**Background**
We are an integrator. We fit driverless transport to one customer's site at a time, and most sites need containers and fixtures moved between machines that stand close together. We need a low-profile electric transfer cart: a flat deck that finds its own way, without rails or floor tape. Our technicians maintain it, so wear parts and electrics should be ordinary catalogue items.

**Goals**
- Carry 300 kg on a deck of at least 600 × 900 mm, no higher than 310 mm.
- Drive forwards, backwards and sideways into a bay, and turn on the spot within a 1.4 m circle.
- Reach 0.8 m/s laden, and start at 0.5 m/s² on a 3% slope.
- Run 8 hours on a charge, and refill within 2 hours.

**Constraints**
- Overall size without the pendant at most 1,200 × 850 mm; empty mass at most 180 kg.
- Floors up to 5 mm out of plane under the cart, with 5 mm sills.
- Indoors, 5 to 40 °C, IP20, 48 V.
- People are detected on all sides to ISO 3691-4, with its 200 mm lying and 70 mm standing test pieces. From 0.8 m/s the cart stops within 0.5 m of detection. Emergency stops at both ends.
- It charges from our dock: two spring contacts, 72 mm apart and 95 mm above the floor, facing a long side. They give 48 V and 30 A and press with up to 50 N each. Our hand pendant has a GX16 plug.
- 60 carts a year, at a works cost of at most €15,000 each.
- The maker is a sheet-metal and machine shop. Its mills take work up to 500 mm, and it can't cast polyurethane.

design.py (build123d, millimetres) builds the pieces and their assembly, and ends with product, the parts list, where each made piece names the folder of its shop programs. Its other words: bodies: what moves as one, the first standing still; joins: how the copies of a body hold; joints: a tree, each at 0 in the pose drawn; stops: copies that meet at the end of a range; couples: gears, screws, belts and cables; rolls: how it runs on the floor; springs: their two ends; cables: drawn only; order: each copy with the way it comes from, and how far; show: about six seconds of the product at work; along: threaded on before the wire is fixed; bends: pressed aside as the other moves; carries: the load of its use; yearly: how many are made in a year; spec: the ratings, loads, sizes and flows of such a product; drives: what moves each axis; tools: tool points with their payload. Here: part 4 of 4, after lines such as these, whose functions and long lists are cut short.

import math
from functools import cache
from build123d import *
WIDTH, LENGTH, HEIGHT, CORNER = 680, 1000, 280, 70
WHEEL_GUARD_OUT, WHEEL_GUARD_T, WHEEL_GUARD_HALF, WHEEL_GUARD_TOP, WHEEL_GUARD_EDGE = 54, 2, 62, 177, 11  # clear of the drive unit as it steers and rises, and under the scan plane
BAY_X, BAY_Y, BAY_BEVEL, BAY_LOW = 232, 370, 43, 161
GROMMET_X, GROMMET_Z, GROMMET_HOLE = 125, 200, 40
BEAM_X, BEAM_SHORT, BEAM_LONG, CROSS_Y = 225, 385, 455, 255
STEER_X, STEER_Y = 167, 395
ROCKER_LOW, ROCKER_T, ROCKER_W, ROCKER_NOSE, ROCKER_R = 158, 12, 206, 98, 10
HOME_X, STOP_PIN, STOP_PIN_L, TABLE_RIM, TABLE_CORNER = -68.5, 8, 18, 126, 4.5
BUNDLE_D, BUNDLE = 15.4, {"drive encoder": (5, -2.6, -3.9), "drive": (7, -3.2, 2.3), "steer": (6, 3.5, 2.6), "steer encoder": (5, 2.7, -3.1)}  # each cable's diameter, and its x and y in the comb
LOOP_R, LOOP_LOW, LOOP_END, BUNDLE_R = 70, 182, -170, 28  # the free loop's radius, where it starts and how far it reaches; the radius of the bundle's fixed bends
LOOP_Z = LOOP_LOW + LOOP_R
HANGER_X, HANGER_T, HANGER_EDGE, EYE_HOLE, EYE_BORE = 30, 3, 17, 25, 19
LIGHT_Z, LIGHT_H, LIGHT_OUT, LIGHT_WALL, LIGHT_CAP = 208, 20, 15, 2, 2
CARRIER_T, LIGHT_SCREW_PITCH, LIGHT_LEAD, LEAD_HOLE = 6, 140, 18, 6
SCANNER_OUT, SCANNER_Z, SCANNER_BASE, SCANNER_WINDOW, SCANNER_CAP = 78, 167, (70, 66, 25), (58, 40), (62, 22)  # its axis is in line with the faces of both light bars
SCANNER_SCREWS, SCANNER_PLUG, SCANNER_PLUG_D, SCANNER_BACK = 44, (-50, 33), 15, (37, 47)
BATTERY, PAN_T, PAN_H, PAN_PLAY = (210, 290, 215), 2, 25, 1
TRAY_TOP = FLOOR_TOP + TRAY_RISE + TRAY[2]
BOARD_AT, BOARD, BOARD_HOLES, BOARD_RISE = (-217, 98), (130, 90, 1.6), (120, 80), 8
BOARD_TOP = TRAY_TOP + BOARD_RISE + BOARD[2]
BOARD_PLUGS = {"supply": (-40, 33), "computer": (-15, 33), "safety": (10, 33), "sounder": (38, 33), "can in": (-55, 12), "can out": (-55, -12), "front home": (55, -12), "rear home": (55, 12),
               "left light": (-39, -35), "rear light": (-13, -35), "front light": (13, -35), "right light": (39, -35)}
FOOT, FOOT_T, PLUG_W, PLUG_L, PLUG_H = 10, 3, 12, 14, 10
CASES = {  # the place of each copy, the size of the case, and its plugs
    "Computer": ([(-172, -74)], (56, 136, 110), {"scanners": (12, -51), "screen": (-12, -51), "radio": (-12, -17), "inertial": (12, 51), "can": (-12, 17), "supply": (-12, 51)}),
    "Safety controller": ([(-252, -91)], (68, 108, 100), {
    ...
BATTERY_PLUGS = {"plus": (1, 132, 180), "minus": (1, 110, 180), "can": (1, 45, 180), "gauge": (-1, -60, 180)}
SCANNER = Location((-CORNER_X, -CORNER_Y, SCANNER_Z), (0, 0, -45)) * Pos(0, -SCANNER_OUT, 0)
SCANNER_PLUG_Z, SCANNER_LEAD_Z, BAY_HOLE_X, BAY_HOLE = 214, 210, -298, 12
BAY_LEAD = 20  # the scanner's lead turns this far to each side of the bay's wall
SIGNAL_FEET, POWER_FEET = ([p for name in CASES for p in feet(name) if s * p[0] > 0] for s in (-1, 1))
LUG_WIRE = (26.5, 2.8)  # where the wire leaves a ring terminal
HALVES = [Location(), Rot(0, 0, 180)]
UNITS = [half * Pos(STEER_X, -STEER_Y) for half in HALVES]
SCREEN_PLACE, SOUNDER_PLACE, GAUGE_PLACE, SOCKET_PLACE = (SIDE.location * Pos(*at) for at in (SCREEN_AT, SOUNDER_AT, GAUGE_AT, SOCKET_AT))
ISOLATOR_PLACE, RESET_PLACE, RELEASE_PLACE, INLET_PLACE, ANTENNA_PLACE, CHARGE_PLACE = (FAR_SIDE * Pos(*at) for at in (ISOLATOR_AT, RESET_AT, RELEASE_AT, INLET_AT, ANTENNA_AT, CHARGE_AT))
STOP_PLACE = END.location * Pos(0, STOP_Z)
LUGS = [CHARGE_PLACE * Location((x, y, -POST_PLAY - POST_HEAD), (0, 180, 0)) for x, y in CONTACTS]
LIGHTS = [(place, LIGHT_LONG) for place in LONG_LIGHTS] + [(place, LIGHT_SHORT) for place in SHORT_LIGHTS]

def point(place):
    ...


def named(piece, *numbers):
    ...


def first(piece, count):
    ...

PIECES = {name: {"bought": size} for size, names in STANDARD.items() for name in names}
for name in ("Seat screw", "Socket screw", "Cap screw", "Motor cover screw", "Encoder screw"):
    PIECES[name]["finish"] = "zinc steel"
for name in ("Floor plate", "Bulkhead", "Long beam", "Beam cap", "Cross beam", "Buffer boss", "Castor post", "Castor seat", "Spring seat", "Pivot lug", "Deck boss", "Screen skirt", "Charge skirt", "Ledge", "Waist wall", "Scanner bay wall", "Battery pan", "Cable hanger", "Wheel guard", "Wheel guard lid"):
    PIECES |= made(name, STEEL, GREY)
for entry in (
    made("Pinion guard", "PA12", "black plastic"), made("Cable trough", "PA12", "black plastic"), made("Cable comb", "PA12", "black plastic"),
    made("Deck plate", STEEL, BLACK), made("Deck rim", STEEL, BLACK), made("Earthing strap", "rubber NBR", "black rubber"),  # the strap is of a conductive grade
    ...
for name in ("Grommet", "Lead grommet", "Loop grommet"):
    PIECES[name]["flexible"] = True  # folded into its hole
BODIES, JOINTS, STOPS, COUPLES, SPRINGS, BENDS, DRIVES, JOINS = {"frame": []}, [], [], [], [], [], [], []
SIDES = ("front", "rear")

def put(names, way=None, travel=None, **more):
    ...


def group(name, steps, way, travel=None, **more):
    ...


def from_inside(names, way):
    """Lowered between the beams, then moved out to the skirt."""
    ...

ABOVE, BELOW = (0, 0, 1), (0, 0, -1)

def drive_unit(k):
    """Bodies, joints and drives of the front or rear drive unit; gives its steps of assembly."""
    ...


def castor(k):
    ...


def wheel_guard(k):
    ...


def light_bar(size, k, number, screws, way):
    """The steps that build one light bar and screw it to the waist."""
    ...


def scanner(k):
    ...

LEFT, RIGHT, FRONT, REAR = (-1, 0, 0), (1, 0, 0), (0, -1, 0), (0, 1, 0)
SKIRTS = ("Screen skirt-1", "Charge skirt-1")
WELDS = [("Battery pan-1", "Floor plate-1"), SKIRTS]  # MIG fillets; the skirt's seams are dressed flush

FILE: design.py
for a, b in ((1, 2), (2, 1)):
    WELDS += [(f"Bulkhead-{a}", "Floor plate-1"), (f"Long beam-{a}", "Bulkhead-1"), (f"Long beam-{a}", "Bulkhead-2"), (f"Cross beam-{a}", "Long beam-1"), (f"Cross beam-{a}", "Long beam-2"),
              *((cap, f"Long beam-{a}") for cap in named("Beam cap", 2 * a - 1, 2 * a)), (f"Castor post-{a}", f"Long beam-{a}"), (f"Castor seat-{a}", f"Castor post-{a}"), (f"Spring seat-{a}", f"Cross beam-{a}"), (f"Spring seat-{a}", f"Long beam-{b}"),
              (f"Cable hanger-{a}", f"Cross beam-{a}"), (f"Buffer boss-{a}", f"Long beam-{b}"), *((lug, f"Bulkhead-{a}") for lug in named("Pivot lug", 2 * a - 1, 2 * a)), *((boss, f"Long beam-{a}") for boss in named("Deck boss", *range(3 * a - 2, 3 * a + 1))),
              *((SKIRTS[a - 1], piece) for piece in ("Floor plate-1", "Bulkhead-1", "Bulkhead-2", f"Castor seat-{a}", f"Ledge-{a}", f"Scanner bay wall-{a}")),
              (f"Ledge-{a}", SKIRTS[b - 1]), (f"Waist wall-{a}", f"Ledge-{a}"), (f"Waist wall-{a}", f"Scanner bay wall-{a}"), (f"Waist wall-{a}", f"Scanner bay wall-{b}"), (f"Deck rim-{a}", "Deck plate-1"), (f"Wheel guard lid-{a}", f"Wheel guard-{a}")]
JOINS += [[*pair, "weld"] for pair in WELDS] + [["Mat-1", "Deck plate-1", "glue"], ["Gauge-1", "Screen skirt-1", "snap"]] + [[f"Grommet-{n + 1}", f"Bulkhead-{n // 2 + 1}", "snap"] for n in range(4)]
JOINS += [[f"{grip} grommet-{n}", f"{wall}-{n}", "snap"] for grip, wall in (("Lead", "Scanner bay wall"), ("Loop", "Cable hanger")) for n in (1, 2)] + [[pad, "Battery holder-1", "glue"] for pad in first("Battery pad", 2)]

ORDER = [
    put("Floor plate-1"), put("Battery pan-1", ABOVE, 30), put(first("Bulkhead", 2), ABOVE, 30), put(named("Pivot lug", 1, 2), FRONT, 20), put(named("Pivot lug", 3, 4), REAR, 20),
    put(first("Long beam", 2), ABOVE, 45), put(first("Beam cap", 4), ABOVE, 45), put(first("Deck boss", 6) + first("Buffer boss", 2), ABOVE, 65), put(first("Cross beam", 2), ABOVE, 45), put(first("Spring seat", 2), BELOW, 15),
    put(first("Cable hanger", 2), BELOW, 45), put(first("Castor post", 2), BELOW, 20), put(first("Castor seat", 2), BELOW, 20), put("Screen skirt-1", LEFT, 60), put("Charge skirt-1", RIGHT, 60),
    put(first("Scanner bay wall", 2), ABOVE, 135), put(first("Ledge", 2), ABOVE, 90), put(first("Waist wall", 2), ABOVE, 85),
    put(named("Grommet", 1, 2), FRONT, 15), put(named("Grommet", 3, 4), REAR, 15), put("Lead grommet-1", FRONT, 10), put("Lead grommet-2", REAR, 10),
    *(step for n, (way, back) in enumerate(((LEFT, RIGHT), (RIGHT, LEFT)), 1) for step in (put(f"Loop grommet-{n}", way, 10), put(f"Loop gland-{n}", way, 15), put(f"Gland nut-{n}", back, 10))),
    put("Earthing strap-1", FRONT, 10), put("Strap washer-1", FRONT, 10), put("Strap screw-1", FRONT, 15),
    *light_bar("Long", 0, 0, range(1, 5), LEFT), *light_bar("Long", 1, 1, range(5, 9), RIGHT), *light_bar("Short", 0, 2, range(9, 12), REAR), *light_bar("Short", 1, 3, range(12, 15), FRONT),
    put(["Screen-1", "Screen glass-1", "Screen display-1"], LEFT, 45), from_inside("Screen clamp-1", RIGHT), from_inside(first("Clamp screw", 2), RIGHT), put(["Gauge-1", "Gauge display-1"], LEFT, 28),
    put("Sounder-1", LEFT, 40), from_inside("Button nut-7", RIGHT),
    put("Pendant socket-1", LEFT, 18), put(first("Socket screw", 4), LEFT, 12), put("Antenna-1", RIGHT, 18), from_inside("Panel nut-1", LEFT),
    *(step for n, (way, back) in enumerate(((FRONT, REAR), (REAR, FRONT)), 1) for step in
      (put([f"Stop button-{n}", f"Stop button head-{n}"], way, 18), put(f"Button nut-{n}", back, 14), put(f"Stop button contacts-{n}", back, 10))),
    put(["Reset button-1", "Reset button key-1"], RIGHT, 18), put(["Brake release button-1", "Brake release key-1"], RIGHT, 18), put("Isolator-1", RIGHT, 18), put("Charge socket-1", RIGHT, 32),
    from_inside(named("Button nut", 3, 4, 5, 6), LEFT), from_inside(["Reset button contacts-1", "Brake release contacts-1", "Isolator contacts-1"], LEFT),
    *group("charging contacts", [put("Charging block-1"), put(first("Contact post", 2), LEFT, 12), put(first("Contact plate", 2), RIGHT, 8), put(first("Contact screw", 2), RIGHT, 32)], RIGHT, 22),
    put(first("Charging block sleeve", 4), RIGHT, 16), put(first("Charging block washer", 4), RIGHT, 12), put(first("Charging block screw", 4), RIGHT, 26), from_inside(first("Charging nut", 4), LEFT),
    from_inside(first("Ring terminal", 2), LEFT), from_inside(first("Terminal washer", 2), LEFT), from_inside(first("Terminal nut", 2), LEFT),
    *drive_unit(0), *drive_unit(1), *castor(0), *castor(1), *wheel_guard(0), *wheel_guard(1),
    put(first("Tray spacer", 8), ABOVE, 30),
    *group("signal electrics", [put("Signal tray-1"), put([f"{name}-1" for name in list(CASES)[:4]], ABOVE, 20), put(first("Foot screw", len(SIGNAL_FEET)), ABOVE, 125),
                                put(first("Standoff", 4), ABOVE, 12), put("IO board-1", ABOVE, 15), put(first("Board screw", 4), ABOVE, 12)], None, path=[[0, 0, 20], [217, 0, 0], [0, 0, 220]]),
    *group("power electrics", [put("Power tray-1"), put([copy for name in list(CASES)[4:] for copy in first(name, len(CASES[name][0]))], ABOVE, 20),
                               put(named("Foot screw", *range(len(SIGNAL_FEET) + 1, len(SIGNAL_FEET + POWER_FEET) + 1)), ABOVE, 115)], None, path=[[0, 0, 20], [-217, 0, 0], [0, 0, 220]]),
    put(first("Tray screw", 8), ABOVE, 25), put("Battery-1", ABOVE, 240),
    *group("battery holder", [put("Battery holder-1"), put(first("Battery pad", 2), BELOW, 10)], ABOVE, 240), put(first("Holder washer", 2), ABOVE, 240), put(first("Holder screw", 2), ABOVE, 240),
    *scanner(0), *scanner(1),
    *group("deck", [put("Deck plate-1"), put(first("Deck rim", 2), BELOW, 15), put("Mat-1", ABOVE, 15)], ABOVE, 50), put(first("Deck screw", 8), ABOVE, 30),
    put(["Pendant plug-1", "Plug boot-1"], LEFT, 12),
]

# Electrics
# 48 V, 10 mm2: battery (60 A, and 120 A for 10 s), slow 70 A main fuse, isolator, fuse block. Two contactors in series feed its switched rail, and that each servo driver (2 x 4 mm2, fused 30 A).
# Each driver runs a drive motor (11 A, 33 A peak) and a steering motor (3.5 A, 10 A peak): 14.5 A, and 43 A for seconds. With the converter the battery gives 34 A, and 91 A when all four peak.
# The first contactor closes first and charges the drivers through 47 ohm (1.2 A); the second bridges the resistor a second later. Each driver's chopper and resistor take what the battery can't.
# Each motor has an encoder cable, and a power cable that also carries the 24 V of its brake.
# These four are robot cables, rated for a full turn of twist a metre and for moving bends of 7.5 diameters; they get their contacts after threading.
# They are tied in the trough, and as one sleeved bundle in the comb, on the steering axis. From there a free loop of 630 mm runs through the hanger's eye to its gland.
# Full lock twists the loop by 200 degrees a metre, and its bends are of 9.5 diameters or more. The sleeve isn't drawn
# Charging at the dock, 48 V 30 A, 6 mm2, fused 40 A: contact plates, posts, ring terminals, third contactor, fuse block. The plates are dead until the safety controller closes it.
# Charging by hand, 2 x 2.5 mm2, 20 A: the socket's plus goes through its own 25 A fuse to the battery's side of the isolator. With the isolator off, a charger wakes and fills the battery and nothing else is live.
# A plug in the socket opens its two pilot contacts, before the poles meet. They lie in the stop circuit and act as a stop button, so the cart can't drive off on its lead.
# The battery holds 2400 Wh, of which 80% are used. The 24 V load takes 147 W and rolling laden at full speed 86 W: 8.2 hours without a halt.
# 24 V, 10 A, of which 5.5 A are used: the converter (fused 10 A) feeds the logic of both drivers, the safety controller's outputs and the IO board, and stays on in every stop.
# The board, a bought module, feeds the computer (with screen, radio and inertial sensor) and the safety controller (with scanners), each by a fuse. It switches the light bars and the sounder, and reads the home sensors.
# Stop circuit, 24 V, two channels: both stop buttons, the pendant's loop, the charge socket's pilot and the scanners' fields go to the safety controller. Each contactor's cable brings its coil's supply and takes back its mirror contact.
# While the pendant is off, the GX16 bridging plug that comes with it takes its place in the socket and closes both channels of its loop.
# One cable to each driver carries both channels of safe torque off and the 24 V of its two brakes (0.7 A). The driver only passes this on to the motor cables, so its own bus can't hold a brake off.
# The same cable brings back the tracks of the drive motor's encoder, so the safety controller sees each wheel's speed.
# Each scanner's protective field takes 264 of its 270 degrees: its edges leave the side and the end at 3 degrees, and cross the other scanner's at the wheel corners.
# A scanner's field starts a safe stop 1: the motors slow the cart at 1.8 m/s2, within 0.25 m from full speed. The safety controller closes all four brakes and takes the torque off at standstill,
# at once if a wheel runs ahead of that ramp, and after 0.7 s in any case. The brakes hold 870 N; a 5% slope pulls the laden cart with 230 N.
# When the field has been clear for 2 s the sounder warns, the torque comes on, and only then the brakes open.
# A stop button takes the torque off, closes all four brakes and drops both contactors. The reset button starts it again, unless a mirror contact shows a welded contactor.
# While the release button is held, the brakes are off and the torque stays off, so the cart can be pushed, in a stop too.
# The scanners' measurements go on from the safety controller to the computer by Ethernet.
# CAN, terminated at both ends: computer, safety controller, IO board, both drivers, battery. The gauge hangs on the battery's own port.
# No cable crosses the battery, its holder or the scan plane; those between the two bays run along the bulkheads.
# Fixed cables are bundled and tied to the frame every 150 mm; they are drawn singly and without ties
BEND = 3.6  # radius of a cable's bends, in diameters
COIL_D, COIL_WIRE, COIL_PITCH = 20, 5, 9
COIL_RUN = [(-440, -62), (-812, -777), (-1138, -1374), (-1373, -1797)]


def cable(d, colour, corners, bodies=("frame",)):
    """A cable in straight runs between its corners; a fourth number is the radius of that bend. bodies names the carrier of each corner, the last for all that follow."""
    line = [Vector(c[:3]) for c in corners]
    ways = [(b - a).normalized() for a, b in zip(line, line[1:])]
    stations = [(0, line[0], ways[0])]
    for k, (a, b) in enumerate(zip(ways, ways[1:]), 1):
        turn, radius = math.radians(a.get_angle(b)), (*corners[k], BEND * d)[3]
        if turn > 0.01:
            reach, inward = radius * math.tan(turn / 2), (b - a).normalized()
            bend = [(k, line[k] - a * reach, a), (k, line[k] + inward * radius * (1 / math.cos(turn / 2) - 1), (a + b).normalized()), (k, line[k] + b * reach, b)]
            stations += bend[(bend[0][1] - stations[-1][1]).length < 0.05:]
        else:
            stations.append((k, line[k], a))
    stations.append((len(ways), line[-1], ways[-1]))
    return {"d": d, "finish": f"{colour} rubber", "through": [[bodies[min(k, len(bodies) - 1)], [round(v, 2) for v in at], [round(v, 4) for v in way]] for k, at, way in stations]}


def beside(corners, offset):
    """The corners of one cable in a bundle, from those of the bundle's middle and the cable's offset at its start; the bundle's end is left out."""
    line = [Vector(c[:3]) for c in corners]
    ways = [(b - a).normalized() for a, b in zip(line, line[1:])]
    own = [tuple(line[0] + offset)]
    for k, (a, b) in enumerate(zip(ways, ways[1:]), 1):
        turn, inward = a.get_angle(b), offset.dot((b - a * a.dot(b)).normalized())
        own.append((*(line[k] + offset - a * inward * math.tan(math.radians(turn / 2))), corners[k][3] - inward))
        offset = offset.rotate(Axis((0, 0, 0), a.cross(b)), turn)
    return own


def plug(name, key, copy=0):
    places, size, plugs = CASES[name]
    return (places[copy][0] + plugs[key][0], places[copy][1] + plugs[key][1], TRAY_TOP + size[2] + PLUG_H)


def board_plug(key):
    return (BOARD_AT[0] + BOARD_PLUGS[key][0], BOARD_AT[1] + BOARD_PLUGS[key][1], BOARD_TOP + 9)


def battery_plug(key):
    side, y, z = BATTERY_PLUGS[key]
    return (side * (BATTERY[0] / 2 + PLUG_H), y, z)


def spot(place, x=0, y=0, z=0):
    return tuple(point(place * Pos(x, y, z)))


def light_lead(number):
    place, length = LIGHTS[number]
    return spot(place, LIGHT_LEAD - length / 2, 0, CARRIER_T)


def precharge_lead(end):
    """From the resistor into the side of the second contactor's terminal."""
    start, (x, y, top) = plug("Precharge resistor", end), plug("Contactor", end, 1)
    return [start, (x, start[1], top - PLUG_H / 2), (x, y - PLUG_L / 2, top - PLUG_H / 2)]


def scanner_lead(k):
    """From the side of a scanner's plug, over the scan plane, through the grommet in the wall of its bay."""
    plug_axis = (SCANNER * Pos(*SCANNER_PLUG, SCANNER_PLUG_Z - SCANNER_Z)).position
    before, behind = (Vector(BAY_HOLE_X, s * BAY_LEAD - BAY_Y, SCANNER_LEAD_Z) for s in (-1, 1))
    return [spot(HALVES[k], *p) for p in (plug_axis + (before - plug_axis).normalized() * SCANNER_PLUG_D / 2, before, behind)]


def placed(place, corners):
    return [(*spot(place, *c[:3]), *c[3:]) for c in corners]

def motor_cable(k, motor):
    """From a motor up the trough to the comb; in the bundle through the service loop, the gland and the grommet of the power bay; then on to its driver."""
    (d, *across), (x, y, top), (ahead, over) = BUNDLE[motor], plug("Servo driver", motor, k), DRIVER_DROPS[k][motor]
    lead = placed(UNITS[k], MOTOR_LEADS[motor])
    run = beside(placed(HALVES[k], LOOP) + BUNDLE_RUNS[k], Vector(spot(HALVES[k], *across)))
    drop = [(run[-1][0], ahead, run[-1][2]), (x, y, over), (x, y, top)]
    return cable(d, "black", lead + run + drop, [f"{SIDES[k]} steering"] * (len(lead) + 1) + ["frame"])


def pendant_lead():
    """The coiled lead, from its plug down to the floor and away to the hand pendant, which is left out."""
    x, y, z = spot(SOCKET_PLACE, z=56)
    radius, run = (COIL_D - COIL_WIRE) / 2, Spline(*[(*p, COIL_D / 2 + 0.5) for p in COIL_RUN])
    lead = cable(COIL_WIRE, "black", [(x, y, z), (x - 18, y, z), (x - 22, y - 10, 18), (x - 36, y - 36, 18)])
    count = 4 * int(run.length / COIL_PITCH)
    for k in range(count):
        along, turn = run % (k / count), k * math.pi / 2
        across = along.cross(Vector(0, 0, 1))
        out, round_way = Vector(0, 0, math.cos(turn)) + across * math.sin(turn), across * math.cos(turn) - Vector(0, 0, math.sin(turn))
        way = (round_way * 2 * math.pi * radius + along * COIL_PITCH).normalized()
        lead["through"].append(["frame", [round(v, 2) for v in run @ (k / count) + out * radius], [round(v, 3) for v in way]])
    return lead


def motor_lead(name, rise, *corners):
    """From a motor's socket over the trough, and up into its place in the comb."""
    d, x, y = BUNDLE[name]
    return [*corners, (x, y, rise, 3.2 * d)]


MOTOR_LEADS = {
    "drive encoder": motor_lead("drive encoder", 169, (31, -98, 88), (31, -98, 97.5), (-9.5, -58.5, 137), (-9, -23, 163.5)),
    "drive": motor_lead("drive", 160.5, (31, -89, 88), (31, -89, 109), (-2, -70.5, 135), (-3.5, -25, 158.5)),
    "steer": motor_lead("steer", 165, (38, -73.5, 126.5), (4.5, -73.5, 126.5), (3.5, -38.5, 152.5)),
    "steer encoder": motor_lead("steer encoder", 170, (38, -68, 128), (10, -68, 128), (9, -32.5, 159)),
}
LOOP = [(STEER_X, -STEER_Y, LOOP_LOW), (STEER_X, -STEER_Y, LOOP_Z, LOOP_R), (LOOP_END, -STEER_Y, LOOP_Z, LOOP_R), (LOOP_END, -CROSS_Y, GROMMET_Z, LOOP_R)]
HAIRPIN_X, HAIRPIN_Y = -HANGER_X - 2 * BUNDLE_R, CROSS_Y - 2 * BUNDLE_R  # the rear bundle turns back to the power bay
BUNDLE_RUNS = [[(x, y, GROMMET_Z, BUNDLE_R) for x, y in run] for run in ([(GROMMET_X, -CROSS_Y), (GROMMET_X, 0)], [(HAIRPIN_X, CROSS_Y), (HAIRPIN_X, HAIRPIN_Y), (GROMMET_X, HAIRPIN_Y), (GROMMET_X, 0)])]
DRIVER_DROPS = [{"steer": (-154, 217), "steer encoder": (-122, 203), "drive": (-127, 180), "drive encoder": (-129, 176)},  # the y at which a cable leaves the bundle, and its height over its plug
                {"steer": (127, 178), "steer encoder": (162, 192), "drive": (147, 182), "drive encoder": (156, 188)}]
BRAKE_LEAD = [(97, 50, 70), (116, 50, 70), (116, 5, 70), (103, -22, 70), (103, -54, 70)]
CABLES = [
    *(motor_cable(k, motor) for k in range(2) for motor in MOTOR_LEADS),
    *(cable(4, "black", [spot(UNITS[k], *corner) for corner in BRAKE_LEAD], [f"{SIDES[k]} steering"]) for k in range(2)),
    pendant_lead(),
    # 48 V
    cable(10, "orange", [plug("Fuse block", "front driver"), (267, 62, 125), (171, -1, 202), (171, -76, 202), plug("Servo driver", "supply")]),
    cable(10, "orange", [plug("Fuse block", "rear driver"), (267, 86, 198), (171, 76, 198), plug("Servo driver", "supply", 1)]),
    cable(7, "red", [battery_plug("plus"), (225, 132, 180), plug("Fuse holder", "in")]),
    cable(7, "black", [battery_plug("minus"), (145, 110, 180), (267, 106, 126), (267, 110, 107), plug("Fuse block", "minus in")]),
    cable(7, "red", [plug("Fuse holder", "out"), (225, 96, 154), spot(ISOLATOR_PLACE, -14, 14, -47)]),
    cable(7, "red", [spot(ISOLATOR_PLACE, 14, 14, -47), (234, 124, 154), (234, 106, 202), (285, 110, 202), plug("Fuse block", "plus in")]),
    cable(7, "red", [plug("Fuse block", "plus out"), (267, 14, 164), (213, -120, 164), plug("Contactor", "in")]),
    cable(7, "red", [plug("Contactor", "out"), (237, -120, 146), (213, -50, 146), plug("Contactor", "in", 1)]),
    cable(7, "red", [plug("Contactor", "out", 1), (237, -50, 156), (267, 38, 156), plug("Fuse block", "switched")]),
    *(cable(3, "red", precharge_lead(end)) for end in ("in", "out")),
    # Charging
    cable(6, "red", [spot(LUGS[1], 0, *LUG_WIRE), (329.1, -24, 144), (259, -24, 144), (213, 20, 144), plug("Contactor", "in", 2)]),
    cable(6, "red", [plug("Contactor", "out", 2), (237, 20, 142), (285, 86, 142), plug("Fuse block", "charge plus")]),
    cable(6, "black", [spot(LUGS[0], 0, *LUG_WIRE), (329.1, -96, 152), (293, 32, 126), (285, 62, 126), plug("Fuse block", "charge minus")]),
    cable(4, "red", [spot(INLET_PLACE, 0, 5, -28), (301, -56, 165), (250, 40, 169), (210, 110, 128), plug("Fuse holder", "socket plus")]),
    cable(4, "black", [spot(INLET_PLACE, 5, -3, -28), (264, -51, 157), (285, 38, 133), plug("Fuse block", "socket minus")]),
    # 24 V
    cable(6, "orange", [plug("Fuse block", "converter"), (285, 14, 161), (276, -38, 161), plug("Converter", "in")]),
    cable(6, "orange", [plug("Converter", "board"), (276, -101, 151), (210, -154, 202), (-135, -154, 248), (-257, 131, 88), board_plug("supply")]),
    cable(5, "orange", [plug("Converter", "safety"), (276, -122, 157), (129, -160, 157), (-96, -160, 217), (-230, -64, 187), plug("Safety controller", "output supply")]),
    cable(4, "orange", [plug("Converter", "front driver"), (276, -80, 146), (223, -80, 177), (171, -26, 177), plug("Servo driver", "24 V")]),
    cable(4, "orange", [plug("Converter", "rear driver"), (276, -59, 177), (171, 126, 177), plug("Servo driver", "24 V", 1)]),
    cable(5, "orange", [board_plug("computer"), (-232, 131, 189), (-184, -23, 189), plug("Computer", "supply")]),
    cable(5, "orange", [board_plug("safety"), (-207, 131, 179), (-252, -82, 179), plug("Safety controller", "supply")]),
    # Stop circuit
    cable(6, "yellow", [plug("Safety controller", "front drive"), (-252, -136, 186), (-106, -154, 186), (105, -154, 186), (171, -126, 186), plug("Servo driver", "safety")]),
    cable(6, "yellow", [plug("Safety controller", "rear drive"), (-230, -46, 183), (-105, -156, 263), (112, -156, 263), (171, 26, 178), plug("Servo driver", "safety", 1)]),
    cable(4, "yellow", [plug("Safety controller", "contactor 1"), (-230, -136, 177), (-98, -156, 177), (166, -156, 137), (225, -99, 137), plug("Contactor", "coil and mirror")]),
    cable(4, "yellow", [plug("Safety controller", "contactor 2"), (-230, -118, 178), (-71, -162, 169), (110, -153, 169), (225, -29, 169), plug("Contactor", "coil and mirror", 1)]),
    cable(4, "yellow", [plug("Safety controller", "contactor 3"), (-230, -100, 188), (-133, -153, 252), (138, -153, 252), (225, 41, 131), plug("Contactor", "coil and mirror", 2)]),
    cable(5, "yellow", [spot(STOP_PLACE, -8, 10, -47), (-8, -417, 143), (-160, -118, 207), (-252, -118, 176), plug("Safety controller", "front stop")]),
    cable(5, "yellow", [spot(HALVES[1] * STOP_PLACE, -8, 10, -47), (8, 406, 143), (-81, 223, 190), (-274, -46, 197), plug("Safety controller", "rear stop")]),
    cable(5, "grey", [*scanner_lead(0), (-292.5, -318, SCANNER_LEAD_Z), (-127, -177, 203), (-134, -153, 213), (-274, -136, 184), plug("Safety controller", "front scanner")]),
    cable(5, "grey", [*scanner_lead(1), (292.5, 318, SCANNER_LEAD_Z), (196, 190, 220), (-97, 207, 215), (-274, -64, 185), plug("Safety controller", "rear scanner")]),
    cable(5, "grey", [spot(SOCKET_PLACE, z=-14), (-307, -12, 55), (-285, -69, 188), (-274, -100, 188), plug("Safety controller", "pendant")]),
    cable(4, "yellow", [spot(RESET_PLACE, z=-39), (294, 48, 160), (105, 153, 218), (-109, 153, 218), (-252, -46, 182), plug("Safety controller", "reset")]),
    cable(4, "yellow", [spot(RELEASE_PLACE, z=-39), (286, 4, 160), (286, -162, 129), (-281, -162, 183), (-281, -64, 183), (-252, -64, 183), plug("Safety controller", "brake release")]),
    cable(4, "yellow", [spot(INLET_PLACE, -5, -3, -28), (300, -61, 157), (181, -162, 240), (-150, -162, 240), (-274, -118, 191), plug("Safety controller", "charge pilot")]),
    # CAN
    cable(4, "purple", [plug("Computer", "can"), (-184, -57, 185), (-230, -82, 185), plug("Safety controller", "can in")]),
    cable(4, "purple", [plug("Safety controller", "can out"), (-274, -82, 177), (-289, -47, 177), (-272, 110, 77), board_plug("can in")]),
    cable(4, "purple", [board_plug("can out"), (-272, 86, 76), (-249, 37, 134), (-104, -160, 229), (96, -160, 177), (171, -102, 177), plug("Servo driver", "can in")]),
    cable(4, "purple", [plug("Servo driver", "can out"), (171, -50, 189), (171, 50, 189), plug("Servo driver", "can in", 1)]),
    cable(4, "purple", [plug("Servo driver", "can out", 1), (171, 102, 174), (132, 45, 180), battery_plug("can")]),
    # Data
    cable(5, "green", [plug("Safety controller", "data"), (-252, -100, 189), (-160, -125, 189), plug("Computer", "scanners")]),
    cable(5, "green", [plug("Radio", "data"), (-255, -3, 144), (-184, -69, 196), (-184, -91, 184), plug("Computer", "radio")]),
    cable(3, "black", [spot(ANTENNA_PLACE, z=-14), (322, -120, 162), (81, -159, 236), (-102, -159, 236), (-255, 27, 140), plug("Radio", "antenna")]),
    cable(5, "grey", [spot(SCREEN_PLACE, 55, 32, -38), (-294, -125, 155), (-275, -126, 173), (-184, -125, 193), plug("Computer", "screen")]),
    cable(4, "grey", [plug("Inertial sensor", "data"), (-172, 28, 185), (-160, -23, 185), plug("Computer", "inertial")]),
    cable(4, "grey", [spot(GAUGE_PLACE, 0, 0, -22), (-301, -107, 53), (-301, -148, 53), (-142, -148, 135), (-128, -60, 180), battery_plug("gauge")]),
    # Lights, sounder and home sensors
    cable(4, "grey", [spot(SOUNDER_PLACE, z=-36), (-299, 85, 123), (-179, 131, 111), board_plug("sounder")]),
    cable(4, "grey", [light_lead(0), (-293, 297, LIGHT_Z), (-120, 167, 202), (-256, 63, 137), board_plug("left light")]),
    cable(4, "grey", [light_lead(1), (303, -297, LIGHT_Z), (104, -247, 184), (-115, -176, 192), (-178, 63, 192), board_plug("right light")]),
    cable(4, "grey", [light_lead(2), (189.5, 465, LIGHT_Z), (-79, 330, 211), (-121, 179, 215), (-230, 63, 100), board_plug("rear light")]),
    cable(4, "grey", [light_lead(3), (-189.5, -380, LIGHT_Z), (-134, -279, 220), (-137, -114, 200), (-204, 63, 152), board_plug("front light")]),
    cable(4, "grey", [spot(UNITS[0], HOME_X, 0, ROCKER_LOW + 34), (98.5, -395, 219), (-116, -176, 211), (-162, 86, 137), board_plug("front home")], ["front rocker"] * 2 + ["frame"]),
    cable(4, "grey", [spot(UNITS[1], HOME_X, 0, ROCKER_LOW + 34), (-98.5, 395, 220), (-131, 163, 194), (-162, 110, 75), board_plug("rear home")], ["rear rocker"] * 2 + ["frame"]),
]


def steering(front, rear, seconds):
    return {"move": {"front steering": front, "rear steering": rear}, "seconds": seconds}


product = {
    "name": "Low-profile electric transfer cart",
    "yearly": 60,
    "pieces": PIECES,
    "bodies": BODIES,
    "joins": JOINS,
    "joints": JOINTS,
    "stops": STOPS,
    "couples": COUPLES,
    "springs": SPRINGS,
    "bends": BENDS,
    "drives": DRIVES,
    "rolls": {"along": FRONT, "wheels": [["front wheel", "Tread-1"], ["rear wheel", "Tread-2"], ["front castor wheels", "Castor wheel-1", "Castor wheel-2"], ["rear castor wheels", "Castor wheel-3", "Castor wheel-4"]]},
    "tools": [{"on": "Mat-1", "at": [0, 0, HEIGHT], "payload_kg": 300}],
    "carries": [{"on": ["Mat-1"], "newtons": 2950}],
    "cables": CABLES,
    "order": ORDER,
    "show": [{"light": True, "seconds": 0.5}, {"move": {"roll": 600}, "seconds": 1.8}, steering(90, 90, 1), steering(-67, -67, 1.6), steering(0, 0, 0.8), {"move": {"roll": 0}, "seconds": 1.8}],
    "spec": {"size": [LENGTH + 2 * WHEEL_GUARD_OUT, None, HEIGHT], "grams": 150000, "volts": 48, "ip": 20, "run_hours": 8,
             "loads": [{"on": "Mat-1", "newtons": 3540, "way": list(BELOW)}, {"joint": "front wheel", "newton_metres": 80}, {"joint": "front steering", "newton_metres": 130}]},
}
